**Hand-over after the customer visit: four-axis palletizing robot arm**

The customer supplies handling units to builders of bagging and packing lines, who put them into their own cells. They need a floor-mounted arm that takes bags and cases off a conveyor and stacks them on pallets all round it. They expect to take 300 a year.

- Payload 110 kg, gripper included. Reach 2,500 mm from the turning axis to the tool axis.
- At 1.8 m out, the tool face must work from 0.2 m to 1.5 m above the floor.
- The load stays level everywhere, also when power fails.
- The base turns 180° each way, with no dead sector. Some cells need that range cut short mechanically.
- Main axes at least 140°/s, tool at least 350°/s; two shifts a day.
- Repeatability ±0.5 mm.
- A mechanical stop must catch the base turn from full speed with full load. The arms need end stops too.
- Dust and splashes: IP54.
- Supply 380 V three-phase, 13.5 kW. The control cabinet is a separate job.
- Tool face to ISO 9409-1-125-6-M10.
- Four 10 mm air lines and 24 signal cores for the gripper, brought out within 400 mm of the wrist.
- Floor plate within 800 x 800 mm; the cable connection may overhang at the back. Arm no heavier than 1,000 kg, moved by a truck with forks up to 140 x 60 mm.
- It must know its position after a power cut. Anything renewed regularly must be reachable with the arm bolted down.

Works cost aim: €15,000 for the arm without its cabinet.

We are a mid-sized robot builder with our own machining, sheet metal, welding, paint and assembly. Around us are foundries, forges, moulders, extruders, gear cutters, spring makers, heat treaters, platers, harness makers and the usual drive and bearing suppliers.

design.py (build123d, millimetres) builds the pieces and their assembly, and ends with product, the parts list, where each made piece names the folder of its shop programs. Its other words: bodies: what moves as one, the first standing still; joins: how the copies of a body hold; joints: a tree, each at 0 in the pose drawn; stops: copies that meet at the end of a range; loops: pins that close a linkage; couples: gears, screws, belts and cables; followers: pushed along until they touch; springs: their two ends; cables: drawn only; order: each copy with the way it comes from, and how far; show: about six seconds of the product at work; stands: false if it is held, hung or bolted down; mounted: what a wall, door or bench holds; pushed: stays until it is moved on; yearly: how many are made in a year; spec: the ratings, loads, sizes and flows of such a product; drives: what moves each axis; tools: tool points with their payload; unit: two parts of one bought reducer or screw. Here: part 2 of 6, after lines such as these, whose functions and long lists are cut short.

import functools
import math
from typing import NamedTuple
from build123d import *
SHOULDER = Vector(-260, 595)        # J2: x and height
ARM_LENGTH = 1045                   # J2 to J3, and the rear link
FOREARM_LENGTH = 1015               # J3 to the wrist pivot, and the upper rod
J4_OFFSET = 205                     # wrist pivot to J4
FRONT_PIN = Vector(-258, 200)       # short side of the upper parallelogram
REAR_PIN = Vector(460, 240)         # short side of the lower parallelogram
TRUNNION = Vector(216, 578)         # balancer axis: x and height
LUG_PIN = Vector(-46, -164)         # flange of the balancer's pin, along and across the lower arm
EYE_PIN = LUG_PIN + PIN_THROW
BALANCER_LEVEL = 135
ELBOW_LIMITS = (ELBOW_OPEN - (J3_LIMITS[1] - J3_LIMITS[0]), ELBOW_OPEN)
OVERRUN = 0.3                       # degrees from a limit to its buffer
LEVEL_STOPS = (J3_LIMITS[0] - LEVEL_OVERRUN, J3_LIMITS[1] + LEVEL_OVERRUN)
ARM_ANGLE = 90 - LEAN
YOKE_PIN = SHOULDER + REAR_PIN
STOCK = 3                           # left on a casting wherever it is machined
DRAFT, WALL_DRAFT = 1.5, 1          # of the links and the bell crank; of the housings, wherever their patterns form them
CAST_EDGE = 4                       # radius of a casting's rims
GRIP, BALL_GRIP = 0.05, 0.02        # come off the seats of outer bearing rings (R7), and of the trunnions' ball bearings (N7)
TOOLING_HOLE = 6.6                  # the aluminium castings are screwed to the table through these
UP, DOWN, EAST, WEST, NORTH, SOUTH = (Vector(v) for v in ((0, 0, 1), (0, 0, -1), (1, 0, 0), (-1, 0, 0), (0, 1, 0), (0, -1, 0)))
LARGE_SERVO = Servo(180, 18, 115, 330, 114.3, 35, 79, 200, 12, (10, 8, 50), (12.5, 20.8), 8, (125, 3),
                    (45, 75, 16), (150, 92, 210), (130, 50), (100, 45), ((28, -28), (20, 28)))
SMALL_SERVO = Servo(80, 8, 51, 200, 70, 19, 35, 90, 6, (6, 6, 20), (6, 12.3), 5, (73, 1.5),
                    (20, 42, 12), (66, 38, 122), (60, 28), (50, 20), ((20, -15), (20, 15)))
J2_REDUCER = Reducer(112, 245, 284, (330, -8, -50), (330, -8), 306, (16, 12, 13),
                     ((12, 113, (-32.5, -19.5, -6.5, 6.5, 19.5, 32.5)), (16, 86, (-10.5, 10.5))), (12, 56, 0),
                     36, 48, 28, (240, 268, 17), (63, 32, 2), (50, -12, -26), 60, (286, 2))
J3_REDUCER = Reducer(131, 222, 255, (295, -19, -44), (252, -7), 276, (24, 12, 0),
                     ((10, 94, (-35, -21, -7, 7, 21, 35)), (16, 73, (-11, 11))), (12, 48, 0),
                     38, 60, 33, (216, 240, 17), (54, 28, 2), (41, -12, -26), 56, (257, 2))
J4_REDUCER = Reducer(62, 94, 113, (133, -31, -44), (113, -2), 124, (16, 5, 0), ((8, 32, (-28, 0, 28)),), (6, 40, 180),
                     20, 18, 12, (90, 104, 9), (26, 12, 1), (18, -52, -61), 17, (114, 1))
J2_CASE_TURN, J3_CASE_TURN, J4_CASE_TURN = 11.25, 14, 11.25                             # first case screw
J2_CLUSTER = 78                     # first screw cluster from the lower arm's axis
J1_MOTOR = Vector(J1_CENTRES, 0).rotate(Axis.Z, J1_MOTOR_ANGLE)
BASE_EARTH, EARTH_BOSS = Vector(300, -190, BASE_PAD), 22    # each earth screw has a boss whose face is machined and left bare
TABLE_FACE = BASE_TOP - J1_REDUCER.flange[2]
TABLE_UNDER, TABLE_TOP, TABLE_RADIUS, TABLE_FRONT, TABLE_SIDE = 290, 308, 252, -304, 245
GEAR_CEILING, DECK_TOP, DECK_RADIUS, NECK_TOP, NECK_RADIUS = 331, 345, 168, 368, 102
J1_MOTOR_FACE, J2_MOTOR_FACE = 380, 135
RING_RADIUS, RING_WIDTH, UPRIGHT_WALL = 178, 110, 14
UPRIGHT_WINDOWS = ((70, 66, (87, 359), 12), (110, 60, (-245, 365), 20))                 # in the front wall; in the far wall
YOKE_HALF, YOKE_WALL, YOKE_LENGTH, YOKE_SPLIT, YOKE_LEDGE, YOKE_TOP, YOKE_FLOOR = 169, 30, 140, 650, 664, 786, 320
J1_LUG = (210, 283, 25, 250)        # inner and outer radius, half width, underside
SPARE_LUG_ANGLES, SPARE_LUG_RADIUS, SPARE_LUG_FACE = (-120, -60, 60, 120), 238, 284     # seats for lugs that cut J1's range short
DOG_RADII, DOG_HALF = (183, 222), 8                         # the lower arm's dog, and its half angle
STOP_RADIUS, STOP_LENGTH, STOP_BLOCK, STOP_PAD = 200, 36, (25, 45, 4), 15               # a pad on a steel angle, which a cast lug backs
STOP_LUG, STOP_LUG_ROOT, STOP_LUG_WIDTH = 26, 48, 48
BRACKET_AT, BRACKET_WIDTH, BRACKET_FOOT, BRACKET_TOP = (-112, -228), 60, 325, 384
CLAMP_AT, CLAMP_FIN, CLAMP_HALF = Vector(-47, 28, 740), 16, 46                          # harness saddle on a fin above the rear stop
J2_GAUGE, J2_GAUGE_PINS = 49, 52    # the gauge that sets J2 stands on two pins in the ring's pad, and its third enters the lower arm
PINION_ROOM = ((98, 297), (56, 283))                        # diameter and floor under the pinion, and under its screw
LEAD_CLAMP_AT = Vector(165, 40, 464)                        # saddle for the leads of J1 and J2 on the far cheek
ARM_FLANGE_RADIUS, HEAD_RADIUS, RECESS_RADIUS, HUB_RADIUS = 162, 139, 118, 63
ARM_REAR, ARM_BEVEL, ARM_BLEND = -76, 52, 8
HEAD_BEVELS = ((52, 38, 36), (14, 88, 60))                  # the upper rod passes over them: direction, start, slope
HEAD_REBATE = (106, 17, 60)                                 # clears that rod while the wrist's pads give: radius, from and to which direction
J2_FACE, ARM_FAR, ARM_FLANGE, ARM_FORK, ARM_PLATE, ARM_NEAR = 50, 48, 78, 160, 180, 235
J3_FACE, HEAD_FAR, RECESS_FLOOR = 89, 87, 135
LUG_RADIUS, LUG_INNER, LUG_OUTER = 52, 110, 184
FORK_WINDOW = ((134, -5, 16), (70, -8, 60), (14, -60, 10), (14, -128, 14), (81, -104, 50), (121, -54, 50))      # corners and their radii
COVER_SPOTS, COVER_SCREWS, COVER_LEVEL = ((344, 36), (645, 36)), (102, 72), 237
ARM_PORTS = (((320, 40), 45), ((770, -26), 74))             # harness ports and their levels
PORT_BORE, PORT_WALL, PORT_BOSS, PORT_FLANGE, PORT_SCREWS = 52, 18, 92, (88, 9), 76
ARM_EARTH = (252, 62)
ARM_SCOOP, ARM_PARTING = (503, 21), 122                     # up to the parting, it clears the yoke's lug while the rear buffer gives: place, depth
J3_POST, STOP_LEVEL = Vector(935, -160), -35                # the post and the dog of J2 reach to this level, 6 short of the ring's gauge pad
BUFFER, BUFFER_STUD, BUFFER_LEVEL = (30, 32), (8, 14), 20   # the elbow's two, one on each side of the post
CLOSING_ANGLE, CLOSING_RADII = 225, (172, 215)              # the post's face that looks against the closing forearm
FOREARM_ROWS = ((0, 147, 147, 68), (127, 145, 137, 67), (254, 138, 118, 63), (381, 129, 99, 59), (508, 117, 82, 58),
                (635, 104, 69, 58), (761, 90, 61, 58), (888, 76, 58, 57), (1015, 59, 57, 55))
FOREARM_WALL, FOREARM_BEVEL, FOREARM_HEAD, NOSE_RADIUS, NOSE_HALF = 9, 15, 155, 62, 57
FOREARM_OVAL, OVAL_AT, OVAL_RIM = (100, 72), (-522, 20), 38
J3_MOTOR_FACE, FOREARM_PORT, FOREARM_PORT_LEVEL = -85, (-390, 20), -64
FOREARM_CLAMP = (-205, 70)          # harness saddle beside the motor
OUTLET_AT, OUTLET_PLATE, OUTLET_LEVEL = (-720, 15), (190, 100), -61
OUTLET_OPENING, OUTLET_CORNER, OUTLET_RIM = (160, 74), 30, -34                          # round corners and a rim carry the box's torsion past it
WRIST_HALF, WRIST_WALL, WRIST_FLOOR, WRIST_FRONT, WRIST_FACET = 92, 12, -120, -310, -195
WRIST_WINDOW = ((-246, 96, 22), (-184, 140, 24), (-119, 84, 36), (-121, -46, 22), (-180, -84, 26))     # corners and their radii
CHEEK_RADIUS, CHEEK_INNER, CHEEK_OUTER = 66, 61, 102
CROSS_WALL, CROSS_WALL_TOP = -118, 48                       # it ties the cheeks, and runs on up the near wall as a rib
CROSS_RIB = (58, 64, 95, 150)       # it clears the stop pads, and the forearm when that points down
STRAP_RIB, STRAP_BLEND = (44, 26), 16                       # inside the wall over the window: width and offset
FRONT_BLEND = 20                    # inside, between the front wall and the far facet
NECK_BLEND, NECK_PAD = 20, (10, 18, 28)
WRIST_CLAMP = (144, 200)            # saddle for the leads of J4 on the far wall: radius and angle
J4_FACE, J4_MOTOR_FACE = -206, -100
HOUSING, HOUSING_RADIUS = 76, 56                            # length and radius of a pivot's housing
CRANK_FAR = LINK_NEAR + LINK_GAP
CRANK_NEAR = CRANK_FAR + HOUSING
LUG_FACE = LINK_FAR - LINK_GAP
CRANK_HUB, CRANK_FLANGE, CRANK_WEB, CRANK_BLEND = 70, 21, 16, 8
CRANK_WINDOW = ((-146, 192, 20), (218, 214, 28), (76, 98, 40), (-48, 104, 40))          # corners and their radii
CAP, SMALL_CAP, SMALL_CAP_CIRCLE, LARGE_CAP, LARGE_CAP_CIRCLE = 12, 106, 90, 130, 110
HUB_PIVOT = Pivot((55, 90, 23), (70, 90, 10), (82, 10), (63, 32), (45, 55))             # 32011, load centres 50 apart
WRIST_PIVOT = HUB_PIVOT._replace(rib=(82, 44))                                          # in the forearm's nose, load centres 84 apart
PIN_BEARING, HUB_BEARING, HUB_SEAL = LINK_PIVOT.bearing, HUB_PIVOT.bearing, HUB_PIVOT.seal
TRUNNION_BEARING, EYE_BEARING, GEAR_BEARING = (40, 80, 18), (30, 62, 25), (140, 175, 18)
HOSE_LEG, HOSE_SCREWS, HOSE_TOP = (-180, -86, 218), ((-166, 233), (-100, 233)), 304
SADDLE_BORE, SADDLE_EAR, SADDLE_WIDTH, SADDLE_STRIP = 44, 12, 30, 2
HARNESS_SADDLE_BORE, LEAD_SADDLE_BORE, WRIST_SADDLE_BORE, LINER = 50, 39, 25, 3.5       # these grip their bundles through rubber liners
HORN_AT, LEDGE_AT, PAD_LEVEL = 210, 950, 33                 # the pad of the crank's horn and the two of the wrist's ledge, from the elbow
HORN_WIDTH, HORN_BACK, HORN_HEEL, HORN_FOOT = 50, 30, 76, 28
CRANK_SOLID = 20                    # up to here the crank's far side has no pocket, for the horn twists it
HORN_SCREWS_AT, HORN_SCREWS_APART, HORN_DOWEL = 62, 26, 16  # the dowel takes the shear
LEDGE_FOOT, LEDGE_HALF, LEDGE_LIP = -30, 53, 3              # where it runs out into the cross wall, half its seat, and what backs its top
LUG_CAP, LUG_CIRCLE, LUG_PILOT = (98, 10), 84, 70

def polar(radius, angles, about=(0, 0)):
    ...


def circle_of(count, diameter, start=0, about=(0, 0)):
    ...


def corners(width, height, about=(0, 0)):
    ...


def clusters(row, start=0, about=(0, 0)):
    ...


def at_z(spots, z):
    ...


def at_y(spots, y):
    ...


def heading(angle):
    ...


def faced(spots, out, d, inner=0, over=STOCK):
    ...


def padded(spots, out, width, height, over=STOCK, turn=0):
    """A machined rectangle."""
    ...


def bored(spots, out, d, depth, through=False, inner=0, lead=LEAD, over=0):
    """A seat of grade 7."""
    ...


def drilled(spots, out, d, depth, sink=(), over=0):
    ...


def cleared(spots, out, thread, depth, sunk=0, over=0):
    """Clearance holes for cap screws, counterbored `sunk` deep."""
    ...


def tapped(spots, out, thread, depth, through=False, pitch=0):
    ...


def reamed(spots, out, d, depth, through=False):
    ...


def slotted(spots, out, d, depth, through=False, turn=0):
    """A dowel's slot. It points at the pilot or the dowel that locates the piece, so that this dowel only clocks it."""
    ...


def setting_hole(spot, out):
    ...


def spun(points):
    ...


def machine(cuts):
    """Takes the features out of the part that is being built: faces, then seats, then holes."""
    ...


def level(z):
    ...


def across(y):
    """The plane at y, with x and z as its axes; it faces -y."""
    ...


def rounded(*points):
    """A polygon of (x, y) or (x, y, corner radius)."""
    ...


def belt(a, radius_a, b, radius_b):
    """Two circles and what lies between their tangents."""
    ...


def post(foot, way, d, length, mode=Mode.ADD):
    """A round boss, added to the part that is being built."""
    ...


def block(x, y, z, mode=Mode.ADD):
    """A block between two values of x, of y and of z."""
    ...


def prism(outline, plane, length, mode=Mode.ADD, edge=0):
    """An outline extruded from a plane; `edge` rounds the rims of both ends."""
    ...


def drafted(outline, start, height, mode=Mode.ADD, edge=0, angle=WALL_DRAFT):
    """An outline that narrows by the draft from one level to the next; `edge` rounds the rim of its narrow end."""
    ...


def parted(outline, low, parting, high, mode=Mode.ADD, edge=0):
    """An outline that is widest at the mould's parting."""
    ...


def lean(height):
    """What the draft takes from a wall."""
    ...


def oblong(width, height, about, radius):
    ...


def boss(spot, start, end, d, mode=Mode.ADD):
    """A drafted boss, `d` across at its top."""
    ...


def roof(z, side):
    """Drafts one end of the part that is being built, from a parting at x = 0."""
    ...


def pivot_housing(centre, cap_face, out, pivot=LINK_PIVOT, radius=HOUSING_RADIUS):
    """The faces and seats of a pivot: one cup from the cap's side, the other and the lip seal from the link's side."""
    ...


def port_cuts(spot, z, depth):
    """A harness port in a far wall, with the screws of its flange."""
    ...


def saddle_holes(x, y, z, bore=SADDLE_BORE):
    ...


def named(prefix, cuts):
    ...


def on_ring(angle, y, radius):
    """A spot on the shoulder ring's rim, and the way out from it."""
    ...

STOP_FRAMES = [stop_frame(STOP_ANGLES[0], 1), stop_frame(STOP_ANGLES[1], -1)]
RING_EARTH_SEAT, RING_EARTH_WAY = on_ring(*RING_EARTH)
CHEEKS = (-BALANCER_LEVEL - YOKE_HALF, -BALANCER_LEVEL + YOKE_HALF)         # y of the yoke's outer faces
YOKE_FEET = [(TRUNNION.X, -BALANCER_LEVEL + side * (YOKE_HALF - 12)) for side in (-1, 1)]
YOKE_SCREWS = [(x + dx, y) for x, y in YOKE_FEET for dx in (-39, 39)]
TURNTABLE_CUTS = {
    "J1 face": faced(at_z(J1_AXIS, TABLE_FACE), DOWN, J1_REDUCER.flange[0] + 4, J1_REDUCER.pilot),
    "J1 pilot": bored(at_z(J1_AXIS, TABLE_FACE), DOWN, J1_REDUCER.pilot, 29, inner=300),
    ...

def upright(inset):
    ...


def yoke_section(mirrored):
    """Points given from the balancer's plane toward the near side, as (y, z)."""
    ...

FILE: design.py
@functools.cache
def turntable_casting():
    back, inside = TRUNNION.X + YOKE_LENGTH / 2, YOKE_HALF - YOKE_WALL
    near, far = CHEEKS[0] + 1, CHEEKS[1] - 1
    with BuildPart() as cradle:                             # the balancer's yoke
        prism(rounded(*yoke_section([(YOKE_HALF - 1, YOKE_SPLIT + STOCK), (YOKE_HALF - 1, 428, 40), (TABLE_SIDE + 2 - BALANCER_LEVEL, TABLE_UNDER + 8)])),
              Plane.YZ.offset(20), back)
        prism(rounded((34, TABLE_UNDER), (back, TABLE_UNDER), (back, 700), (back - YOKE_LENGTH, 700), (back - YOKE_LENGTH, 535, 40), (40, 362, 30)),
              across(100), 500, Mode.INTERSECT)
        prism(rounded(*yoke_section([(inside, 700), (inside, 432, 60), (84, YOKE_FLOOR, 40)])), Plane.YZ, 400, Mode.SUBTRACT)
        fillet([edge for edge in cradle.edges() if TABLE_UNDER + 9 < edge.center().Z < YOKE_SPLIT and edge.bounding_box().size.X < edge.length - 0.1], 4)
        post((0, 0, NECK_TOP), UP, 2 * NECK_RADIUS - 30, 200, Mode.SUBTRACT)
        for y, out in ((near, SOUTH), (far, NORTH)):
            post(at_y([TRUNNION], y)[0], out, 136, 1 + STOCK)
    with BuildPart() as column:                             # hollow upright under the shoulder ring
        add(upright(0))
        rib = rounded((-368, 420), (-391, 470), (-372, 470), (-349, 420), (TABLE_FRONT + 24, TABLE_UNDER + 6), (TABLE_FRONT - 3, TABLE_UNDER + 6))
        with BuildPart(mode=Mode.PRIVATE) as flare:
            prism(rib, across(20), 80)
            prism(rounded((20, TABLE_UNDER), (20, 480), (4, 480), (-54, TABLE_UNDER + 16), (-54, TABLE_UNDER)), Plane.YZ.offset(-420), 200, Mode.INTERSECT)
        add(flare.part)
        with BuildPart(mode=Mode.PRIVATE) as room:
            add(upright(UPRIGHT_WALL))
            block((-500, 0), (-50, 250), (TABLE_UNDER, TABLE_TOP + 6), Mode.SUBTRACT)
            post((0, 0, TABLE_UNDER), UP, 2 * DECK_RADIUS + 6, DECK_TOP - TABLE_UNDER + 3, Mode.SUBTRACT)
        add(room.part, mode=Mode.SUBTRACT)
        prism(oblong(*UPRIGHT_WINDOWS[0]), Plane.YZ.offset(-380), 80, Mode.SUBTRACT)
        prism(oblong(*UPRIGHT_WINDOWS[1]), across(200), 90, Mode.SUBTRACT)
    with BuildSketch() as plan:
        Circle(TABLE_RADIUS)
        add(rounded((BRACKET_AT[0] - 31, -TABLE_SIDE, 6), (back - 2, -TABLE_SIDE, 10), (back - 2, 80, 30), (130, 270, 20), (-110, 270, 20),
                    (TABLE_FRONT + 3, 177, 10), (TABLE_FRONT + 3, -56, 16), (-200, -110), (BRACKET_AT[0] - 31, -150)))
        fillet([corner for corner in plan.vertices() if abs(Vector(corner).length - TABLE_RADIUS) < 0.01], 20)
    with BuildPart() as table:
        drafted(plan.sketch, TABLE_UNDER, TABLE_TOP - TABLE_UNDER, edge=CAST_EDGE)
        add(spun([(0, TABLE_FACE - STOCK), (220, TABLE_FACE - STOCK), (221, TABLE_UNDER - 6), (226, TABLE_UNDER), (226, TABLE_TOP),
                  (DECK_RADIUS + 8, TABLE_TOP), (DECK_RADIUS, DECK_TOP - 6), (DECK_RADIUS - 6, DECK_TOP), (NECK_RADIUS + 4, DECK_TOP),
                  (NECK_RADIUS, NECK_TOP - 4), (NECK_RADIUS - 4, NECK_TOP), (0, NECK_TOP)]))
        drafted(oblong(168, 168, J1_MOTOR, 12), TABLE_TOP, J1_MOTOR_FACE + STOCK - TABLE_TOP)           # J1 motor pad
        drafted(oblong(BRACKET_WIDTH, 44, (BRACKET_AT[0], -222), 6), TABLE_TOP - CAST_EDGE, BRACKET_FOOT + STOCK - TABLE_TOP + CAST_EDGE)
        inner, outer, half, under = J1_LUG
        drafted(rounded((-outer, -half, 4), (-inner, -half), (-inner, half), (-outer, half, 4)), TABLE_UNDER, under - TABLE_UNDER)
        for angle in SPARE_LUG_ANGLES:
            drafted(Rot(0, 0, angle) * oblong(30, 56, (SPARE_LUG_RADIUS - 4, 0), 6), TABLE_UNDER, SPARE_LUG_FACE - TABLE_UNDER)
        add(column.part)
        add(cradle.part)
        ring = spun([(0, -STOCK), (RING_RADIUS - 5, -STOCK), (RING_RADIUS, 5), (RING_RADIUS, RING_WIDTH - 6), (RING_RADIUS - 6, RING_WIDTH),
                     (134, RING_WIDTH), (126, J2_MOTOR_FACE + STOCK), (0, J2_MOTOR_FACE + STOCK)])
        axis = Location(Plane(at_y([SHOULDER], 0)[0], z_dir=NORTH))
        add(ring.moved(axis))
        for frame, way in zip(STOP_FRAMES, (1, -1)):        # lugs behind the J2 buffers
            face, side = STOP_BLOCK[2], Plane(frame.from_local_coords((0, STOP_BLOCK[2] - STOCK, 0)), x_dir=frame.x_dir, z_dir=NORTH)
            lug = [(face, 46), (face, -STOP_LENGTH / 2), (face + STOP_LUG, -STOP_LENGTH / 2, 8), (face + STOP_LUG_ROOT, 46)]
            prism(rounded(*[(x, -way * y, *r) for x, y, *r in lug]), side, STOP_LUG_WIDTH + STOCK)
        post(RING_EARTH_SEAT + NORTH * STOCK, SOUTH, EARTH_BOSS, RING_EARTH_SEAT.Y + STOCK - RING_WIDTH)
        for angle in (157.5, 202.5):
            spot, out = on_ring(angle, 78, RING_RADIUS - 4)
            post(spot, out, 26, 10)
        with BuildSketch(Plane.YZ.offset(SHOULDER.X - RING_RADIUS - 4)):
            with Locations((J2_GAUGE, SHOULDER.Y)):
                SlotCenterToCenter(J2_GAUGE_PINS, 16, rotation=90)
        extrude(amount=12)
        fin = CLAMP_AT.X - CLAMP_FIN
        prism(rounded((-88, 590), (CLAMP_AT.X, 650, 30), (CLAMP_AT.X, CLAMP_AT.Z), (fin, CLAMP_AT.Z), (fin, 676), (-96, 650)), across(STOP_LUG_WIDTH - 2), 40)
        block((fin, CLAMP_AT.X), (CLAMP_AT.Y - CLAMP_HALF, CLAMP_AT.Y + CLAMP_HALF), (CLAMP_AT.Z - 18, CLAMP_AT.Z + 18))
        block((LEAD_CLAMP_AT.X - 16, LEAD_CLAMP_AT.X + 16), (LEAD_CLAMP_AT.Y - 16, LEAD_CLAMP_AT.Y), (LEAD_CLAMP_AT.Z - 40, LEAD_CLAMP_AT.Z + 40))
        # grease rooms of J1 and J2
        post((0, 0, TABLE_FACE - STOCK), UP, 300, GEAR_CEILING - TABLE_FACE + STOCK, Mode.SUBTRACT)
        for d, floor in PINION_ROOM:
            post(J1_MOTOR + UP * floor, UP, d, J1_MOTOR_FACE + STOCK - floor, Mode.SUBTRACT)
        add(spun([(0, -STOCK), (132, -STOCK), (132, 68), (156, 70), (156, 92), (150, 97), (82, 97), (72, 116), (0, 116)]).moved(axis), mode=Mode.SUBTRACT)
    return table.part


def make_turntable():
    with BuildPart() as table:
        add(turntable_casting())
        machine(TURNTABLE_CUTS)
    return table.part


# ================================================================ yoke bridge: drawn from the side, about the link's pin
BRIDGE_FOOT, BRIDGE_X = YOKE_SPLIT - YOKE_PIN.Y, TRUNNION.X - YOKE_PIN.X


def on_bridge(spots, z):
    return [Vector(x - YOKE_PIN.X, z - YOKE_PIN.Y, -y) for x, y in spots]


BRIDGE_CUTS = {
    "feet": padded(on_bridge(YOKE_FEET, YOKE_SPLIT), SOUTH, 48, YOKE_LENGTH + 12),
    **pivot_housing((0, 0), LUG_FACE - HOUSING, DOWN),
    "screws": cleared(on_bridge(YOKE_SCREWS, YOKE_SPLIT), SOUTH, 10, YOKE_LEDGE - YOKE_SPLIT),
    "near dowel": reamed(on_bridge(YOKE_FEET[:1], YOKE_SPLIT), SOUTH, 8, YOKE_LEDGE - YOKE_SPLIT, True),
    "far dowel": slotted(on_bridge(YOKE_FEET[1:], YOKE_SPLIT), SOUTH, 8, YOKE_LEDGE - YOKE_SPLIT, True),
}
BRIDGE_CUTS["cap face"] = BRIDGE_CUTS["cap face"]._replace(d=2 * HOUSING_RADIUS + 2, over=12)
del BRIDGE_CUTS["link face"]


@functools.cache
def bridge_casting():
    outer, inner, top = YOKE_HALF - 1, YOKE_HALF - YOKE_WALL, YOKE_TOP - YOKE_PIN.Y
    foot, knee = BRIDGE_FOOT - STOCK, BRIDGE_FOOT + 62
    with BuildPart() as arch:                               # drawn along the balancer, and parted at the link's pin
        parted(rounded((-outer, foot), (-inner, foot), (-inner, knee - 4, 30), (-82, top - 22, 24), (82, top - 22, 24), (inner, knee - 4, 30),
                       (inner, foot), (outer, foot), (outer, knee, 50), (96, top, 36), (-96, top, 36), (-outer, knee, 50)),
               BRIDGE_X - YOKE_LENGTH / 2, 0, BRIDGE_X + YOKE_LENGTH / 2, edge=4)
    with BuildPart() as lug:
        with BuildSketch(level(LUG_FACE - 56)):
            Circle(HOUSING_RADIUS)
            Polygon((-HOUSING_RADIUS, 0), (-HOUSING_RADIUS + 4, top - 6), (HOUSING_RADIUS + 14, top - 6), (HOUSING_RADIUS, 0), align=None)
        extrude(amount=44)
        roof(LUG_FACE - 56, DOWN)
        roof(LUG_FACE - 12, UP)
    with BuildPart() as housing:
        post((0, 0, LUG_FACE - HOUSING - STOCK), UP, 2 * HOUSING_RADIUS - 2, 30)
        post((0, 0, LUG_FACE - HOUSING), UP, 92, HOUSING)
        roof(LUG_FACE - HOUSING - STOCK, DOWN)
        roof(LUG_FACE, UP)
    with BuildPart() as bridge:
        add(arch.part.moved(Location(Plane(UP * BALANCER_LEVEL, x_dir=DOWN, z_dir=EAST))))
        add([lug.part, housing.part])
        for side in (-1, 1):                                # pockets for the screw heads
            with BuildSketch(Plane((BRIDGE_X, YOKE_LEDGE - YOKE_PIN.Y, BALANCER_LEVEL), x_dir=EAST, z_dir=NORTH)):
                with Locations((0, side * (inner + 7 + 25))):
                    RectangleRounded(YOKE_LENGTH - 24, 50, 8)
            extrude(amount=120, mode=Mode.SUBTRACT)
    return bridge.part


def make_yoke_bridge():
    with BuildPart() as bridge:
        add(bridge_casting())
        machine(BRIDGE_CUTS)
    return bridge.part


# ================================================================ lower arm: x from J2 to J3, +y its front
J2_AXIS, J3_AXIS = (0, 0), (ARM_LENGTH, 0)
LUG_SCREW_ANGLES = [a - ARM_ANGLE + 3 for a in (36, 72, 108, 144, 216, 252, 288, 324)]
HUB_OPENING = (Plane(UP * 120, x_dir=UP, z_dir=heading(165)), 56, 30)                   # for the core of the hollow hub
AXLE_FLANGE, AXLE_CIRCLE, AXLE_PILOT = (116, 14), 94, 50
J3_SETTING_ANGLE = 20               # on the forearm's head; the lower arm's hole faces it when the arms stand square


def on_post(spot, out):
    """A buffer's hole, square to a drafted face of the elbow's post."""
    return tapped([at_z([spot], BUFFER_LEVEL)[0] - out * lean(ARM_PARTING - BUFFER_LEVEL)], (out + DOWN * lean(1)).normalized(), BUFFER_STUD[0], 16)


ARM_CUTS = {
    "J2 face": faced(at_z([J2_AXIS], J2_FACE - 4), DOWN, 276, J2_REDUCER.carrier),
    "J2 pilot": bored(at_z([J2_AXIS], J2_FACE - 4), DOWN, J2_REDUCER.carrier, 4),
    "J3 face": faced(at_z([J3_AXIS], J3_FACE - 4), DOWN, 252, J3_REDUCER.carrier),
    "J3 pilot": bored(at_z([J3_AXIS], J3_FACE - 4), DOWN, J3_REDUCER.carrier, 4),
    **{name: cut for k, (spot, z) in enumerate(ARM_PORTS) for name, cut in named(f"port {k}", port_cuts(spot, z, PORT_WALL + 12)).items()},
    "earth seat": faced(at_z([ARM_EARTH], ARM_PORTS[0][1]), DOWN, 34),
    "earth screw": tapped(at_z([ARM_EARTH], ARM_PORTS[0][1]), DOWN, 8, 13),
    "recess floor": faced(at_z([J3_AXIS], RECESS_FLOOR), UP, 216, AXLE_PILOT),
    "axle pilot": bored(at_z([J3_AXIS], RECESS_FLOOR), UP, AXLE_PILOT, 8),
    "cover faces": padded(at_z(COVER_SPOTS, COVER_LEVEL), UP, COVER_SCREWS[0] + 28, COVER_SCREWS[1] + 26),
    "pin face": faced(at_z([LUG_PIN], LUG_OUTER), UP, 2 * LUG_RADIUS + 4, LUG_PILOT),
    "pin pilot": bored(at_z([LUG_PIN], LUG_OUTER), UP, LUG_PILOT, LUG_OUTER - LUG_INNER),
    "pin seat": bored(at_z([EYE_PIN], LUG_INNER), UP, EYE_BEARING[0], LUG_INNER - ARM_FAR, True, lead=0),

    "J2 outer screws": cleared(at_z(clusters(J2_REDUCER.rows[0], J2_CLUSTER), ARM_FLANGE), UP, 12, ARM_FLANGE - J2_FACE, 8),
    "J2 inner screws": cleared(at_z(clusters(J2_REDUCER.rows[1], J2_CLUSTER), ARM_FLANGE), UP, 16, ARM_FLANGE - J2_FACE, 10),
    "J2 dowel": slotted(at_z(polar(J2_REDUCER.dowel[1], [J2_CLUSTER]), J2_FACE), DOWN, 12, 13, turn=-J2_CLUSTER),
    "J2 grease plug": tapped(at_z(polar(103, [J2_CLUSTER + 60]), ARM_FLANGE), UP, 10, ARM_FLANGE - J2_FACE, True, 1),
    "J3 outer screws": cleared(at_z(clusters(J3_REDUCER.rows[0], 0, J3_AXIS), RECESS_FLOOR), UP, 10, RECESS_FLOOR - J3_FACE),
    "J3 inner screws": cleared(at_z(clusters(J3_REDUCER.rows[1], 0, J3_AXIS), RECESS_FLOOR), UP, 16, RECESS_FLOOR - J3_FACE),
    "J3 dowel": slotted(at_z(polar(J3_REDUCER.dowel[1], [0], J3_AXIS), J3_FACE), DOWN, 12, 13),
    "J3 grease plug": tapped(at_z(polar(86, [180], J3_AXIS), RECESS_FLOOR), UP, 10, RECESS_FLOOR - J3_FACE, True, 1),
    "axle screws": tapped(at_z(circle_of(6, AXLE_CIRCLE, 30, J3_AXIS), RECESS_FLOOR), UP, 8, 18),
    "pin screws": tapped(at_z(polar(LUG_CIRCLE / 2, LUG_SCREW_ANGLES, LUG_PIN), LUG_OUTER), UP, 8, LUG_OUTER - ARM_FORK, True),
    "cover screws": tapped(at_z([s for spot in COVER_SPOTS for s in corners(*COVER_SCREWS, spot)], COVER_LEVEL), UP, 6, 13, True),
    "opening buffer": on_post(J3_POST + EAST * 20, EAST),
    "closing buffer": on_post(polar(sum(CLOSING_RADII) / 2, [CLOSING_ANGLE], J3_AXIS)[0], heading(CLOSING_ANGLE - 90)),
    "J2 setting hole": setting_hole((0, ARM_FLANGE_RADIUS - 1, (ARM_FAR + ARM_FLANGE) / 2), NORTH),
    "J3 setting hole": setting_hole((*polar(HEAD_RADIUS, [J3_SETTING_ANGLE - 90], J3_AXIS)[0], HEAD_FAR + 16), heading(J3_SETTING_ANGLE - 90)),
    "tooling holes": drilled(at_z([Vector(COVER_SPOTS[0]) + EAST * 32, COVER_SPOTS[1]], 110), UP, 9, 70),
}
ARM_ROOM = ((150, 148, -63, 57, 171), (262, 146, -66, 57, 225), (760, 135, -66, 90, 225), (872, 128, -20, 98, 198))    # x, front, rear, levels


def arm_room():
    sections = []
    for x, front, rear, far, near in ARM_ROOM:
        bevel = max(near - ARM_PLATE + 4, 12)
        outline = rounded((rear, far), (front, far), (front, near - bevel), (front - bevel, near), (rear + 0.7 * bevel, near), (rear, near - bevel))
        sections.append((Plane.YZ.offset(x) * outline).outer_wire())
    return Solid.make_loft(sections, ruled=True)


def arm_scoop(wall):
    """The hollow in the rear face; with a wall, the metal behind it."""
    (x, depth), mouth = ARM_SCOOP, ARM_REAR + (4 if wall else -4)
    return rounded((x - 70 - wall, mouth), (x + 70 + wall, mouth), (x + 24 + wall / 2, ARM_REAR + depth + wall, 50), (x - 24 - wall / 2, ARM_REAR + depth + wall, 50))


def head_rebate():
    """What lies outside an arc round the elbow and the tangents at its ends."""
    radius, start, end = HEAD_REBATE
    middle = (start + end) / 2
    corner = polar(radius / math.cos(math.radians(end - middle)), [middle], J3_AXIS)[0]
    return rounded((*corner, radius), *polar(2 * HEAD_RADIUS, [start - 90, middle, end + 90], corner))


@functools.cache
def lower_arm_casting():
    taper = math.degrees(math.asin((ARM_FLANGE_RADIUS - HEAD_RADIUS) / ARM_LENGTH))
    front_foot, front_head = polar(ARM_FLANGE_RADIUS, [90 - taper])[0], polar(HEAD_RADIUS, [90 - taper], J3_AXIS)[0]
    lug_rear = polar(LUG_RADIUS, [-62], LUG_PIN)[0]
    with BuildSketch() as outline:
        add(belt(J2_AXIS, ARM_FLANGE_RADIUS, LUG_PIN, LUG_RADIUS))
        with Locations(J3_AXIS):
            Circle(HEAD_RADIUS)
        add(rounded(front_foot, J2_AXIS, tuple(LUG_PIN)[:2], lug_rear, (110, -122, 300), (260, ARM_REAR, 400), (860, ARM_REAR, 90),
                    (935, -HEAD_RADIUS, 12), (ARM_LENGTH, -HEAD_RADIUS), front_head))
    with BuildSketch() as profile:
        add(rounded((-250, ARM_FAR), (260, ARM_FAR), (860, HEAD_FAR), (1250, HEAD_FAR), (1250, ARM_PLATE), (941, ARM_PLATE), (940, 199),
                    (800, ARM_NEAR, 350), (232, ARM_NEAR, 60), (152, ARM_PLATE, 130), (92, ARM_PLATE), (20, 152, 100), (-45, ARM_FLANGE),
                    (-250, ARM_FLANGE)))
    with BuildPart() as arm:
        parted(outline.sketch, 0, ARM_PARTING, 300)
        prism(profile.sketch, across(300), 600, Mode.INTERSECT)
        # long bevels of the near face
        front = Plane(Vector(*front_foot), x_dir=heading(90 - taper), z_dir=heading(-taper))
        prism(rounded((1, ARM_NEAR - ARM_BEVEL - 1), (1, 260), (-ARM_BEVEL - 25, 260)), front, ARM_LENGTH, Mode.SUBTRACT)
        prism(rounded((ARM_REAR - 1.5, ARM_PLATE), (ARM_REAR / 2, ARM_NEAR, ARM_BLEND), (0, ARM_NEAR), (0, 260), (-300, 260), (-300, ARM_PLATE)),
              Plane.YZ.offset(100), 900, Mode.SUBTRACT)
        fillet([edge for edge in arm.edges().filter_by(GeomType.LINE) if edge.length > 450 and edge.center().Z > ARM_PLATE
                and not ARM_REAR + 2 < edge.center().Y < 50], ARM_BLEND)
        # elbow: the bell crank swings over this shelf, and the reducer's screws lie in the recess
        drafted(rounded((950, 6), (885, -28, 60), (790, -84), (790, -200), (950, -200)), ARM_NEAR + 1, ARM_PLATE - ARM_NEAR - 1, Mode.SUBTRACT)
        add(spun([(0, RECESS_FLOOR + STOCK), (RECESS_RADIUS - 9, RECESS_FLOOR + STOCK), (RECESS_RADIUS - 6, RECESS_FLOOR + 12),
                  (RECESS_RADIUS - 2, RECESS_FLOOR + 14), (RECESS_RADIUS, ARM_PLATE + 1), (0, ARM_PLATE + 1)]).moved(Pos(*J3_AXIS)), mode=Mode.SUBTRACT)
        add(Solid.make_cone(RECESS_RADIUS, RECESS_RADIUS + 3, 60, Plane((*J3_AXIS, ARM_PLATE + 1))), mode=Mode.SUBTRACT)
        for angle, start, slope in HEAD_BEVELS:
            way = heading(angle)
            split(bisect_by=Plane(Vector(*J3_AXIS, ARM_PLATE) + way * start, z_dir=UP + way * math.tan(math.radians(slope))), keep=Keep.BOTTOM)
        drafted(head_rebate(), ARM_PLATE + 1, ARM_PARTING - ARM_PLATE - 1, Mode.SUBTRACT)
        # shoulder: the flange is cleared for its screws, and the fork for the balancer's eye stands over it
        prism(rounded((-250, -260), (140, -260), (140, -4, 14), (60, -4), (60, 70), (96, 70, 12), (96, 148, 12), (-10, 150), (-250, 110)),
              level(ARM_FLANGE), ARM_PLATE - ARM_FLANGE, Mode.SUBTRACT)
        fillet(arm.edges().filter_by_position(Axis.Z, ARM_FLANGE - 0.1, ARM_FLANGE + 0.1).sort_by(Axis.X)[0], CAST_EDGE)
        with BuildSketch(mode=Mode.PRIVATE) as keel:        # from the hub to the body
            Circle(HUB_RADIUS)
            add(rounded((0, HUB_RADIUS), (48, 58, 60), (102, 71), (102, -4), (0, -4)))
        prism(keel.sketch, level(ARM_FLANGE), ARM_PLATE - ARM_FLANGE - CAST_EDGE)
        with BuildSketch(Plane.XZ):                         # blend at the hub's foot
            with Locations((HUB_RADIUS, ARM_FLANGE)):
                Rectangle(2 * ARM_BLEND, 2 * ARM_BLEND)
            with Locations((HUB_RADIUS + ARM_BLEND, ARM_FLANGE + ARM_BLEND)):
                Circle(ARM_BLEND, mode=Mode.SUBTRACT)
        revolve(axis=Axis.Z)
        with BuildSketch(mode=Mode.PRIVATE) as plate:       # outer plate of the fork, with the window for the third screw cluster
            add([keel.sketch, rounded((145, 10), (0, 10), (-50, -36), (-45, -68, 30), (-72, -128), tuple(LUG_PIN)[:2], (-29, -260), (145, -260))])
            with Locations(LUG_PIN):
                Circle(LUG_RADIUS)
            add(outline.sketch, mode=Mode.INTERSECT)
        prism(plate.sketch, level(ARM_FORK), ARM_PLATE - ARM_FORK, edge=CAST_EDGE)
        prism(rounded(*FORK_WINDOW), level(ARM_FORK), ARM_NEAR - ARM_FORK, Mode.SUBTRACT)
        fillet(arm.edges().sort_by_distance((FORK_WINDOW[2][0], -90, ARM_PLATE))[0], CAST_EDGE)
        post((*tuple(LUG_PIN)[:2], ARM_FLANGE - CAST_EDGE), UP, 2 * LUG_RADIUS - 4, LUG_INNER - ARM_FLANGE - STOCK + CAST_EDGE)
        post((*tuple(LUG_PIN)[:2], ARM_FLANGE), UP, LUG_PILOT - 4, LUG_INNER - ARM_FLANGE + STOCK)
        boss(LUG_PIN, ARM_PLATE - CAST_EDGE, LUG_OUTER + STOCK, 2 * LUG_RADIUS - 4)
        post((*J2_AXIS, ARM_FLANGE + 12), UP, 2 * HUB_RADIUS - 30, ARM_FORK - ARM_FLANGE - 20, Mode.SUBTRACT)
        with BuildSketch(HUB_OPENING[0]):
            SlotOverall(*HUB_OPENING[1:])
        extrude(amount=80, mode=Mode.SUBTRACT)
        # seats of the reducers and covers
        boss(J2_AXIS, ARM_FAR, J2_FACE - 4 - STOCK, 270)
        boss(J3_AXIS, HEAD_FAR, J3_FACE - 4 - STOCK, 246)
        for spot in COVER_SPOTS:
            drafted(oblong(COVER_SCREWS[0] + 20, COVER_SCREWS[1] + 18, spot, 8), ARM_NEAR - 2, COVER_LEVEL - ARM_NEAR + 2 + STOCK)
        # stops: the dog of J2, the post of J3, and the pad on the rear face
        dog = [(*polar(radius, [side * DOG_HALF])[0], 4) for radius, side in zip((*DOG_RADII, *DOG_RADII[::-1]), (-1, -1, 1, 1))]
        drafted(rounded(*dog), ARM_FAR, STOP_LEVEL - ARM_FAR)
        parted(rounded((858, -70), (862, -116, 20), (J3_POST.X, J3_POST.Y - 26, 10), (J3_POST.X + 20, J3_POST.Y - 12, 4), (J3_POST.X + 20, -110)),
               HEAD_FAR + 3, ARM_PARTING, 142)
        drafted(rounded(*[(*corners(40, 40, J3_POST)[k], 5) for k in (0, 2, 3)], *[(*spot, 4) for r in CLOSING_RADII for spot in polar(r, [CLOSING_ANGLE], J3_AXIS)]),
                ARM_PARTING, STOP_LEVEL - ARM_PARTING)
        parted(rounded((590, -70), (615, -90, 10), (700, -90, 10), (745, -70)), 110, ARM_PARTING, 172)
        with BuildPart(mode=Mode.SUBTRACT):
            add(arm_room())
            prism(arm_scoop(9), level(ARM_FAR), ARM_PARTING + 9 - ARM_FAR, Mode.SUBTRACT)
        # the room runs on into the keel, and round the elbow's recess
        prism(rounded((110, 10, 8), (160, 10), (160, 140), (110, 140, 8)), level(ARM_FLANGE - 6), ARM_PLATE - ARM_FLANGE - 8, Mode.SUBTRACT)
        prism(rounded((20, 12), (120, 12), (120, 54), (20, 40)), level(ARM_FLANGE + 16), ARM_FORK - ARM_FLANGE - 20, Mode.SUBTRACT)
        with BuildSketch(level(HEAD_FAR + 14)):
            add(rounded((850, -60), (880, -72), (925, -112), (980, -112), (980, 124), (850, 124)))
            with Locations(J3_AXIS):
                Circle(RECESS_RADIUS + 14, mode=Mode.SUBTRACT)
        extrude(amount=ARM_PLATE - HEAD_FAR - 30, mode=Mode.SUBTRACT)
        for spot, z in ARM_PORTS:
            boss(spot, z + PORT_WALL + 3, z - STOCK, PORT_BOSS)
        boss(ARM_EARTH, ARM_PORTS[0][1] + 25, ARM_PORTS[0][1] - STOCK, 26)
        prism(rounded((168, -44, 12), (236, -44, 12), (236, 44, 12), (168, 44, 12)), level(ARM_FAR + 2), 16)         # backs the dog
        drafted(arm_scoop(0), ARM_FAR, ARM_PARTING - ARM_FAR, Mode.SUBTRACT)
        for spot in COVER_SPOTS:                            # core openings under the covers
            with BuildSketch(level(200)):
                with Locations(spot):
                    RectangleRounded(COVER_SCREWS[0] - 20, COVER_SCREWS[1] - 10, 16)
            extrude(amount=60, mode=Mode.SUBTRACT)
    return arm.part


def make_lower_arm():
    with BuildPart() as arm:
        add(lower_arm_casting())
        machine(ARM_CUTS)
    return arm.part


# ================================================================ forearm: the elbow at the origin, the wrist toward -x
WRIST_AXIS = (-FOREARM_LENGTH, 0)
J3_CASE_TOP, J3_CASE_SEAT = (J3_FACE + z for z in J3_REDUCER.flange[1:])
OUTLET_SCREWS = corners(OUTLET_PLATE[0] - 16, OUTLET_PLATE[1] - 16)
FOREARM_CUTS = {
    "J3 face": faced(at_z([(0, 0)], J3_CASE_TOP), UP, 2 * FOREARM_HEAD + 2, J3_REDUCER.flange[0] + 1),
    "J3 recess": bored(at_z([(0, 0)], J3_CASE_TOP), UP, J3_REDUCER.flange[0] + 1, J3_CASE_TOP - J3_CASE_SEAT, inner=J3_REDUCER.pilot),
    "J3 pilot": bored(at_z([(0, 0)], J3_CASE_SEAT), UP, J3_REDUCER.pilot, 44, True, lead=0.5),
    **{f"{name} {what}": cut for name, out in (("near", UP), ("far", DOWN)) for what, cut in (
        ("nose face", faced(at_z([WRIST_AXIS], out.Z * NOSE_HALF), out, 2 * NOSE_RADIUS + 4, HUB_BEARING[1])),
        ("nose seat", bored(at_z([WRIST_AXIS], out.Z * NOSE_HALF), out, HUB_BEARING[1] - GRIP, WRIST_PIVOT.inner_cup, inner=WRIST_PIVOT.rib[0])))},
    "nose rib": bored(at_z([WRIST_AXIS], WRIST_PIVOT.rib[1] / 2), UP, *WRIST_PIVOT.rib, True, lead=0),
    "motor face": faced(at_z([(0, 0)], J3_MOTOR_FACE), DOWN, 264, LARGE_SERVO.pilot),
    "motor pilot": bored(at_z([(0, 0)], J3_MOTOR_FACE), DOWN, LARGE_SERVO.pilot, 34, True),
    **named("port", port_cuts(FOREARM_PORT, FOREARM_PORT_LEVEL, PORT_WALL + 3)),
    "saddle face": padded(at_z([FOREARM_CLAMP], J3_MOTOR_FACE), DOWN, SADDLE_WIDTH + 16, HARNESS_SADDLE_BORE + 52),
    "saddle screws": tapped(saddle_holes(*FOREARM_CLAMP, J3_MOTOR_FACE, HARNESS_SADDLE_BORE), DOWN, 6, 14),
    "outlet face": padded(at_z([OUTLET_AT], OUTLET_LEVEL), DOWN, OUTLET_PLATE[0] + 6, OUTLET_PLATE[1] + 6),
    "J3 case screws": tapped(at_z(circle_of(J3_REDUCER.screws[0], J3_REDUCER.circle, J3_CASE_TURN), J3_CASE_SEAT), UP, 12, 28),
    "motor screws": tapped(at_z(circle_of(4, LARGE_SERVO.circle, 45), J3_MOTOR_FACE), DOWN, 12, 20),
    "outlet screws": tapped(at_z([(OUTLET_AT[0] + x, OUTLET_AT[1] + y) for x, y in OUTLET_SCREWS], OUTLET_LEVEL), DOWN, 5, 12, True),
    "J3 setting hole": setting_hole(heading(J3_SETTING_ANGLE) * (FOREARM_HEAD + 1.5), heading(J3_SETTING_ANGLE)),
    "grease plug": tapped([Vector(0, -FOREARM_HEAD - 5 + lean(36), -36)], (SOUTH + DOWN * lean(1)).normalized(), 10, 27, True, 1),
    "clamp holes": tapped([Vector(x, 90, 0) for x in (-835, -795)], NORTH, 6, 18, True),
    "tooling holes": drilled(at_z([(77, 165), OVAL_AT, (-915, 0)], -60), DOWN, TOOLING_HOLE, 120),
}


def forearm_body(rows, wall):
    sections = []
    for x, above, below, half in rows:
        top, bottom, side, bevel = above - wall, wall - below, half - wall, FOREARM_BEVEL - wall / 2
        slope = 1.5 * lean(side - bevel)
        quarter = [(bottom + slope, side - bevel, 8), (bottom + bevel, side, 8), (top - bevel, side, 8), (top - slope, side - bevel, 8)]
        points = [(bottom, 0), *quarter, (top, 0), *[(y, -z, radius) for y, z, radius in quarter[::-1]]]
        sections.append((Plane.YZ.offset(-x) * rounded(*points)).outer_wire())
    return Solid.make_loft(sections)


FOREARM_BACK = forearm_body(FOREARM_ROWS, 0).edges().filter_by(lambda edge: edge.length > FOREARM_LENGTH).sort_by(Axis.Y)[-1]


def over_back(along):
    """The seat of a stop pad that lies on the forearm's back, so far from the elbow. Its x points away from the back."""
    spot = FOREARM_BACK.closest_points(Edge.make_line((-along, 0), (-along, FOREARM_HEAD)))[0]
    way, fall = FOREARM_BACK.tangent_at(spot), 1.5 * lean(PAD_LEVEL - STOP_LENGTH / 2)
    return Pos(-along, spot.Y - fall) * Rot(0, 0, 90 + math.degrees(math.atan(way.Y / way.X))) * Pos(STOP_PAD, 0)


@functools.cache
def forearm_casting():
    with BuildPart() as room:
        add(forearm_body(FOREARM_ROWS, FOREARM_WALL))
        block((-FOREARM_LENGTH + 62, -100), (-200, 200), (-100, 100), Mode.INTERSECT)
        post((0, 0, -100), UP, 2 * FOREARM_HEAD, 200, Mode.SUBTRACT)
    with BuildPart() as forearm:
        add(forearm_body(FOREARM_ROWS, 0))
        add(spun([(0, J3_MOTOR_FACE - STOCK), (124, J3_MOTOR_FACE - STOCK), (FOREARM_HEAD - 4, -72), (FOREARM_HEAD, -62), (FOREARM_HEAD + 1.5, 0),
                  (FOREARM_HEAD, J3_CASE_TOP - 1), (FOREARM_HEAD - 3, J3_CASE_TOP + STOCK), (0, J3_CASE_TOP + STOCK)]))
        for way in (1, -1):
            add(spun([(0, 0), (NOSE_RADIUS + 1, 0), (NOSE_RADIUS - 0.5, way * (NOSE_HALF + STOCK)), (0, way * (NOSE_HALF + STOCK))]).moved(Pos(*WRIST_AXIS)))
        drafted(oblong(26, 20, (0, -FOREARM_HEAD + 5), 4), 0, -50)                                      # seat of the grease plug
        post((-937, 60, 0), NORTH, 26, 20)
        parted(rounded((-846, 70), (-784, 70), (-784, 90, 3), (-846, 90, 3)), -12, 0, 12)               # seat for a hose clamp
        with BuildSketch(mode=Mode.PRIVATE) as eye:         # lifting eye
            add(rounded((-250, 125), (-150, 135), (-232, 196, 24), (-250, 170, 10)))
            with Locations((-222, 157)):
                Circle(9, mode=Mode.SUBTRACT)
        parted(eye.sketch, -8, 0, 8)
        parted(rounded((50, 130), (104, 90), (104, 207, 5), (50, 204, 5)), -10, 0, 50)                  # lug that stops the opening elbow
        closing = Rot(0, 0, CLOSING_ANGLE + ELBOW_LIMITS[0] - OVERRUN) * Pos(0, 2 - BUFFER[1])          # and the closing one
        parted(closing * rounded((130, 0), (CLOSING_RADII[1] - 4, 0, 4), (CLOSING_RADII[1] - 4, -26, 8), (110, -56)), -10, 0, BUFFER_LEVEL + 24)
        drafted(oblong(SADDLE_WIDTH + 1, HARNESS_SADDLE_BORE + 42, FOREARM_CLAMP, 8), -60, J3_MOTOR_FACE - STOCK + 60)     # seat of the harness saddle
        drafted(oblong(*OUTLET_PLATE, OUTLET_AT, 10), OUTLET_LEVEL - STOCK + 10, -10)                   # seat of the outlet plate
        add(room.part, mode=Mode.SUBTRACT)
        boss(FOREARM_PORT, FOREARM_PORT_LEVEL + PORT_WALL + 3, FOREARM_PORT_LEVEL - STOCK, PORT_BOSS)
        with BuildSketch(level(OVAL_RIM)):                  # rim inside the oval opening
            with Locations(OVAL_AT):
                SlotOverall(*(size + 2 * FOREARM_WALL for size in FOREARM_OVAL))
        extrude(amount=NOSE_HALF - 4 - OVAL_RIM)
        outlet_rim = oblong(*(size + 2 * FOREARM_WALL for size in OUTLET_OPENING), OUTLET_AT, OUTLET_CORNER + FOREARM_WALL)
        drafted(outlet_rim, OUTLET_LEVEL, OUTLET_RIM - OUTLET_LEVEL)                                    # rim inside the outlet's opening
        with BuildSketch(level(20)):
            with Locations(OVAL_AT):
                SlotOverall(*FOREARM_OVAL)
        extrude(amount=60, mode=Mode.SUBTRACT)
        with BuildSketch(level(-20)):
            with Locations(OUTLET_AT):
                RectangleRounded(*OUTLET_OPENING, OUTLET_CORNER)
        extrude(amount=-60, mode=Mode.SUBTRACT)
        add(spun([(0, 80), (118, 80), (118, 2), (130, 2), (135, -3), (135, -44), (127, -52), (0, -52)]), mode=Mode.SUBTRACT)     # grease room
    return forearm.part


def make_forearm():
    with BuildPart() as forearm:
        add(forearm_casting())
        machine(FOREARM_CUTS)
    return forearm.part


# ================================================================ wrist housing: the pivot at the origin
J4_CASE_SEAT = J4_FACE - J4_REDUCER.flange[2]


def about_j4(spots, y):
    return [Vector(x - J4_OFFSET, y, z) for x, z in spots]


def on_neck(angle, y, radius):
    out = Vector(math.cos(math.radians(angle)), 0, math.sin(math.radians(angle)))
    return Vector(-J4_OFFSET, y, 0) + out * radius, out


NECK_PLUGS = [on_neck(angle, -133, 82) for angle in (85, 180)]
WRIST_CLAMP_SEAT = Rot(0, 0, WRIST_CLAMP[1]) * Pos(WRIST_CLAMP[0], 0)
STRAP = Location(Plane(FRONT_PIN, x_dir=-FRONT_PIN, z_dir=UP))          # from the rod's pin toward the pivot
LEDGE = Rot(0, 0, LEVEL_STOPS[1]) * Pos(FOREARM_LENGTH, 0) * over_back(LEDGE_AT)
WRIST_CUTS = {
    **named("rod", pivot_housing(FRONT_PIN, LUG_FACE - HOUSING, DOWN)),
    **{f"{name} {what}": cut for name, out in (("near", UP), ("far", DOWN)) for what, cut in (
        ("cheek face", faced([out * CHEEK_OUTER], out, 2 * CHEEK_RADIUS + 4, HUB_BEARING[1])),
        ("shaft seat", bored([out * CHEEK_OUTER], out, HUB_BEARING[1], CHEEK_OUTER - CHEEK_INNER, True)),
        ("cap screws", tapped(at_z(circle_of(3, LARGE_CAP_CIRCLE, 90), out.Z * CHEEK_OUTER), out, 8, 19)))},
    "J4 face": faced(about_j4([(0, 0)], J4_CASE_SEAT), SOUTH, 140, J4_REDUCER.pilot),
    "J4 pilot": bored(about_j4([(0, 0)], J4_CASE_SEAT), SOUTH, J4_REDUCER.pilot, 20, inner=90, lead=0.5),
    "motor face": faced(about_j4([(0, 0)], J4_MOTOR_FACE), NORTH, 112, SMALL_SERVO.pilot),
    "motor pilot": bored(about_j4([(0, 0)], J4_MOTOR_FACE), NORTH, SMALL_SERVO.pilot, 24, True, lead=0.5),
    "J4 case screws": tapped(about_j4(circle_of(16, J4_REDUCER.circle, J4_CASE_TURN), J4_CASE_SEAT), SOUTH, 5, 14),
    "motor screws": tapped(about_j4(circle_of(4, SMALL_SERVO.circle, 45), J4_MOTOR_FACE), NORTH, 6, 14),
    **{f"grease plug {k}": tapped([spot], out, 10, 38, True, 1) for k, (spot, out) in enumerate(NECK_PLUGS)},
    "clamp holes": tapped([Vector(WRIST_FRONT - 6, 139, 70), Vector(WRIST_FRONT + 2, -96, 40)], WEST, 6, 10),
    "far clamp hole": tapped([Vector(WRIST_FRONT - 12, -98, -40)], WEST, 6, 12),
    "saddle face": padded(at_z([WRIST_CLAMP_SEAT.position], -CHEEK_OUTER), DOWN, SADDLE_WIDTH + 12, WRIST_SADDLE_BORE + 52, turn=-WRIST_CLAMP[1]),
    "saddle screws": tapped([(WRIST_CLAMP_SEAT * Pos(spot)).position for spot in saddle_holes(0, 0, -CHEEK_OUTER, WRIST_SADDLE_BORE)], DOWN, 6, 12),
    "J4 setting hole": setting_hole(*on_neck(0, -136, 69.7)),
    "tooling holes": drilled(at_z([(-136, 4), (-188, -8), (-176, -52)], -WRIST_HALF), DOWN, TOOLING_HOLE, WRIST_WALL),
}


def wrist_body(wall):
    """The housing's block with its two front facets; with a wall, the room inside it."""
    half, front = WRIST_HALF - wall, WRIST_FRONT + wall
    apex, toe, heel = Vector(WRIST_FRONT, 170, WRIST_HALF), Vector(WRIST_FRONT, WRIST_FLOOR, 28), Vector(WRIST_FACET, WRIST_FLOOR, WRIST_HALF)
    with BuildPart() as body:
        block((front, 100), (WRIST_FLOOR + wall, 300), (-half, half))
        split(bisect_by=Plane(toe, z_dir=(heel - toe).cross(apex - toe)).offset(-wall), keep=Keep.BOTTOM)
        split(bisect_by=Plane((WRIST_FRONT, 0, -34), z_dir=(-58, 0, WRIST_FRONT - WRIST_FACET)).offset(-wall), keep=Keep.BOTTOM)
        if wall:
            fillet(body.edges().filter_by(Axis.Y).group_by(Axis.X)[0].sort_by(Axis.Z)[0], FRONT_BLEND)
    return body.part

@functools.cache
def wrist_casting():
    with BuildSketch() as outline:
        add(belt(FRONT_PIN, FRONT_PIN.X - WRIST_FRONT, (0, 0), CHEEK_RADIUS - 3))
        add(rounded((WRIST_FRONT, FRONT_PIN.Y), (WRIST_FRONT, WRIST_FLOOR, 10), (-92, WRIST_FLOOR, 30), polar(CHEEK_RADIUS - 3, [-55])[0], (0, 0)))
    with BuildPart() as wrist:
        parted(outline.sketch, -WRIST_HALF, 0, WRIST_HALF, edge=6)
        add(wrist_body(0), mode=Mode.INTERSECT)
        add(wrist_body(WRIST_WALL), mode=Mode.SUBTRACT)
        with BuildPart(mode=Mode.PRIVATE) as opening:       # only the near wall and a rib of the front wall rise to the rod's pin
            drafted(rounded((-400, 15), (-137, 15, 10), (-125, 49, 10), (-60, 61), (100, 61), (100, 320), (-400, 320)), -WRIST_HALF - 1, 163)
            prism(rounded((130, 0), (130, 330), (-46, 330), (-46, 112, 60), (50, 0)), Plane((-420, 0, 0), x_dir=DOWN, z_dir=EAST), 540, Mode.INTERSECT)
        add(opening.part, mode=Mode.SUBTRACT)
        block((-90, 0), (WRIST_FLOOR - 1, WRIST_FLOOR + 20), (WRIST_WALL - WRIST_HALF, WRIST_HALF - WRIST_WALL), Mode.SUBTRACT)
        prism(rounded(*WRIST_WINDOW), level(60), 60, Mode.SUBTRACT)
        boss(FRONT_PIN, LUG_FACE - HOUSING - STOCK, LUG_FACE + STOCK, 2 * HOUSING_RADIUS - 4)
        for out in (UP, DOWN):
            boss((0, 0), out.Z * CHEEK_INNER, out.Z * (CHEEK_OUTER + STOCK), 2 * CHEEK_RADIUS - 1)
        (foot, rib, knee, top), side = CROSS_RIB, WRIST_HALF - 4
        prism(rounded((WRIST_FLOOR + 4, -side), (CROSS_WALL_TOP, -side), (CROSS_WALL_TOP, foot, 5), (knee, rib, 40), (top, rib, 12), (top, side),
                      (WRIST_FLOOR + 4, side)), Plane.YZ.offset(CROSS_WALL), WRIST_WALL)
        high, low = ((LEDGE * Pos(0, way * (STOP_BLOCK[1] / 2 + 1))).position for way in (-1, 1))       # ledge for the pads that stop the falling forearm
        prism(rounded((high.X, high.Y), (high.X, LEDGE_FOOT), (low.X, low.Y)), level(-side), 2 * side)
        prism(rounded((CROSS_WALL - LEDGE_LIP, CROSS_WALL_TOP), (high.X, LEDGE_FOOT), (high.X, CROSS_WALL_TOP)), level(-LEDGE_HALF), 2 * LEDGE_HALF)
        prism(LEDGE * oblong(2 * STOP_PAD, 100, (-STOP_PAD, 0), 2), level(-LEDGE_HALF), 2 * LEDGE_HALF, Mode.SUBTRACT)
        (width, aside), length, root = STRAP_RIB, FRONT_PIN.length, HOUSING_RADIUS - 2.5
        with BuildPart():                                   # rib from the rod's boss to the cross rib: it takes the rod's overhung pull
            with BuildSketch(Plane.XZ):
                add(rounded((0, rib - STRAP_BLEND - 2), (root, rib - STRAP_BLEND - 2), (root, rib, STRAP_BLEND), (length, rib), (length, side), (0, side)))
            add(revolve(axis=Axis.Z, mode=Mode.PRIVATE).moved(STRAP))
            drafted(STRAP * oblong(length, width, (length / 2, aside), 3), WRIST_HALF, -WRIST_HALF, Mode.INTERSECT)
            split(bisect_by=Plane.YZ.offset(CROSS_WALL + WRIST_WALL), keep=Keep.BOTTOM)
        drafted(WRIST_CLAMP_SEAT * oblong(SADDLE_WIDTH + 1, WRIST_SADDLE_BORE + 42, (0, 0), 6), -WRIST_HALF, WRIST_HALF - CHEEK_OUTER - STOCK)
        axis = Location(Plane(about_j4([(0, 0)], 0)[0], z_dir=NORTH))
        with BuildPart():                                   # neck of J4: it blends into the floor, as far as the facets let it
            with BuildSketch(Plane.XZ):
                add(rounded((0, J4_CASE_SEAT - STOCK), (67, J4_CASE_SEAT - STOCK), (70, -130, NECK_BLEND), (85, WRIST_FLOOR + 2), (58, WRIST_FLOOR + 6),
                            (54, J4_MOTOR_FACE + STOCK), (0, J4_MOTOR_FACE + STOCK)))
            add(revolve(axis=Axis.Z, mode=Mode.PRIVATE).moved(axis))
            prism(rounded((WRIST_FRONT, -32), (WRIST_FRONT, 27), (WRIST_FACET, WRIST_HALF - 1), (0, 0), (WRIST_FACET, 2 - WRIST_HALF)),
                  across(0), -J4_FACE, Mode.INTERSECT)
        parted(oblong(*NECK_PAD[:2], (-J4_OFFSET - 69, J4_CASE_SEAT + 12), 2), -NECK_PAD[2] / 2, 0, NECK_PAD[2] / 2)
        for spot, out in NECK_PLUGS:
            add(Solid.make_cone(10, 13, 22, Plane(spot, z_dir=-out)))
        upper, *lower = WRIST_CUTS["clamp holes"].spots + WRIST_CUTS["far clamp hole"].spots
        post(upper, EAST, 20, 12)
        for spot in lower:
            add(Solid.make_cone(9, 15, 32, Plane(spot, z_dir=EAST)))
        add(spun([(0, -180), (45, -180), (45, -128), (41, -124), (0, -124)]).moved(axis), mode=Mode.SUBTRACT)       # grease room
    return wrist.part


def make_wrist_housing():
    with BuildPart() as wrist:
        add(wrist_casting())
        machine(WRIST_CUTS)
    return wrist.part


# ================================================================ bell crank: the elbow at the origin
HORN_SEAT = Rot(0, 0, LEVEL_STOPS[0]) * over_back(HORN_AT)
HORN_PAD = (HORN_HEEL + HORN_BACK + 6, HORN_WIDTH + 6, ((HORN_BACK - HORN_HEEL) / 2, 0))
HORN_HOLES = [(-HORN_SCREWS_AT, way * HORN_SCREWS_APART / 2) for way in (-1, 1)]


def under_horn(*spots):
    return [(HORN_SEAT * Pos(*spot, CRANK_FAR)).position for spot in spots]


CRANK_CUTS = {
    **named("front", pivot_housing(FRONT_PIN, CRANK_NEAR, UP)),
    **named("rear", pivot_housing(REAR_PIN, CRANK_NEAR, UP)),
    **named("hub", pivot_housing((0, 0), CRANK_NEAR, UP, HUB_PIVOT, CRANK_HUB)),
    "hose plate face": faced(at_z([((HOSE_LEG[0] + HOSE_LEG[1]) / 2, HOSE_SCREWS[0][1])], CRANK_NEAR), UP, 110),
    "hose plate screws": tapped(at_z(HOSE_SCREWS, CRANK_NEAR), UP, 6, 15),
    "horn face": padded(under_horn(HORN_PAD[2]), DOWN, HORN_PAD[0] + 8, HORN_PAD[1] + 8, turn=-HORN_SEAT.orientation.Z),
    "horn screws": tapped(under_horn(*HORN_HOLES), DOWN, 12, 28),
    "horn dowel": reamed(under_horn((0, 0)), DOWN, HORN_DOWEL, 22)._replace(spare=0),
    "tooling holes": drilled(at_z([(-108, 128), (375, 233), (12, 86)], (CRANK_FAR + CRANK_NEAR + CRANK_WEB) / 2), UP, TOOLING_HOLE,
                             (HOUSING + CRANK_WEB) / 2),
}


def crank_outline(inset):
    """A straight back between the eyes, and two hollow arcs down to the hub."""
    up = (REAR_PIN - FRONT_PIN).normalized().rotate(Axis.Z, 90) * (47 - inset)
    left = [(-262, 146), (-140, 96), (-62, 8)]
    right = [(58, 8), (222, 123), (464, 188)]
    left = [Vector(p) + heading(angle) * inset for p, angle in zip(left, (80, 57, 30))]
    right = [Vector(p) + heading(angle) * inset for p, angle in zip(right, (134, 114, 96))]
    with BuildSketch() as outline:
        with BuildLine():
            ThreePointArc(*left)
            Line(left[2], right[0])
            ThreePointArc(*right)
            Polyline(right[2], REAR_PIN + up, FRONT_PIN + up, left[0])
        make_face()
    return outline.sketch


@functools.cache
def bell_crank_casting():
    middle, depth = (CRANK_FAR + CRANK_NEAR) / 2, HOUSING - 6
    eyes = ((FRONT_PIN, HOUSING_RADIUS + 1), (REAR_PIN, HOUSING_RADIUS), (Vector(0, 0), CRANK_HUB))
    with BuildSketch() as pocket:
        add(crank_outline(CRANK_FLANGE))
        for centre, radius in eyes:
            with Locations(centre):
                Circle(radius + 2, mode=Mode.SUBTRACT)
        fillet(pocket.vertices(), CRANK_BLEND + 2)
    with BuildSketch() as solid:
        add(crank_outline(CRANK_FLANGE / 2))
        split(bisect_by=Plane.YZ.offset(CRANK_SOLID), keep=Keep.BOTTOM)
        add(offset(rounded(*CRANK_WINDOW), CAST_EDGE + 1, mode=Mode.PRIVATE), mode=Mode.SUBTRACT)
    with BuildSketch() as outline:
        add(crank_outline(0))
        for centre, radius in eyes:
            with Locations(centre):
                Circle(radius - 1)
        fillet(outline.vertices(), 30)
    window = rounded(*CRANK_WINDOW)
    with BuildPart() as crank:
        for way in (1, -1):
            drafted(outline.sketch, middle, way * depth / 2, edge=4, angle=DRAFT)
            drafted(pocket.sketch, middle + way * HOUSING / 2, way * (CRANK_WEB - HOUSING) / 2, Mode.SUBTRACT, CRANK_BLEND, DRAFT)
        for way in (1, -1):
            drafted(window, middle + way * CRANK_WEB, -way * CRANK_WEB, Mode.SUBTRACT, angle=DRAFT)
        levels = crank.faces().filter_by(Plane.XY).sort_by(Axis.Z)          # rims of the pockets and of the window
        fillet([edge for face in levels for edge in face.inner_wires()[0].edges()], CAST_EDGE)
        for centre, radius in eyes:
            add(spun([(0, CRANK_FAR - STOCK), (radius - 1, CRANK_FAR - STOCK), (radius + 1, middle), (radius - 1, CRANK_NEAR + STOCK),
                      (0, CRANK_NEAR + STOCK)]).moved(Pos(centre)))
        for spot in HOSE_SCREWS:
            boss(spot, middle, CRANK_NEAR + STOCK, 22)
        drafted(solid.sketch, middle, -depth / 2, angle=DRAFT)
        with BuildSketch(mode=Mode.PRIVATE) as seat:        # of the stop horn
            add(HORN_SEAT * oblong(*HORN_PAD, 6))
            add(crank_outline(6), mode=Mode.INTERSECT)
        drafted(seat.sketch, middle, CRANK_FAR - STOCK - middle, angle=DRAFT)
    return crank.part
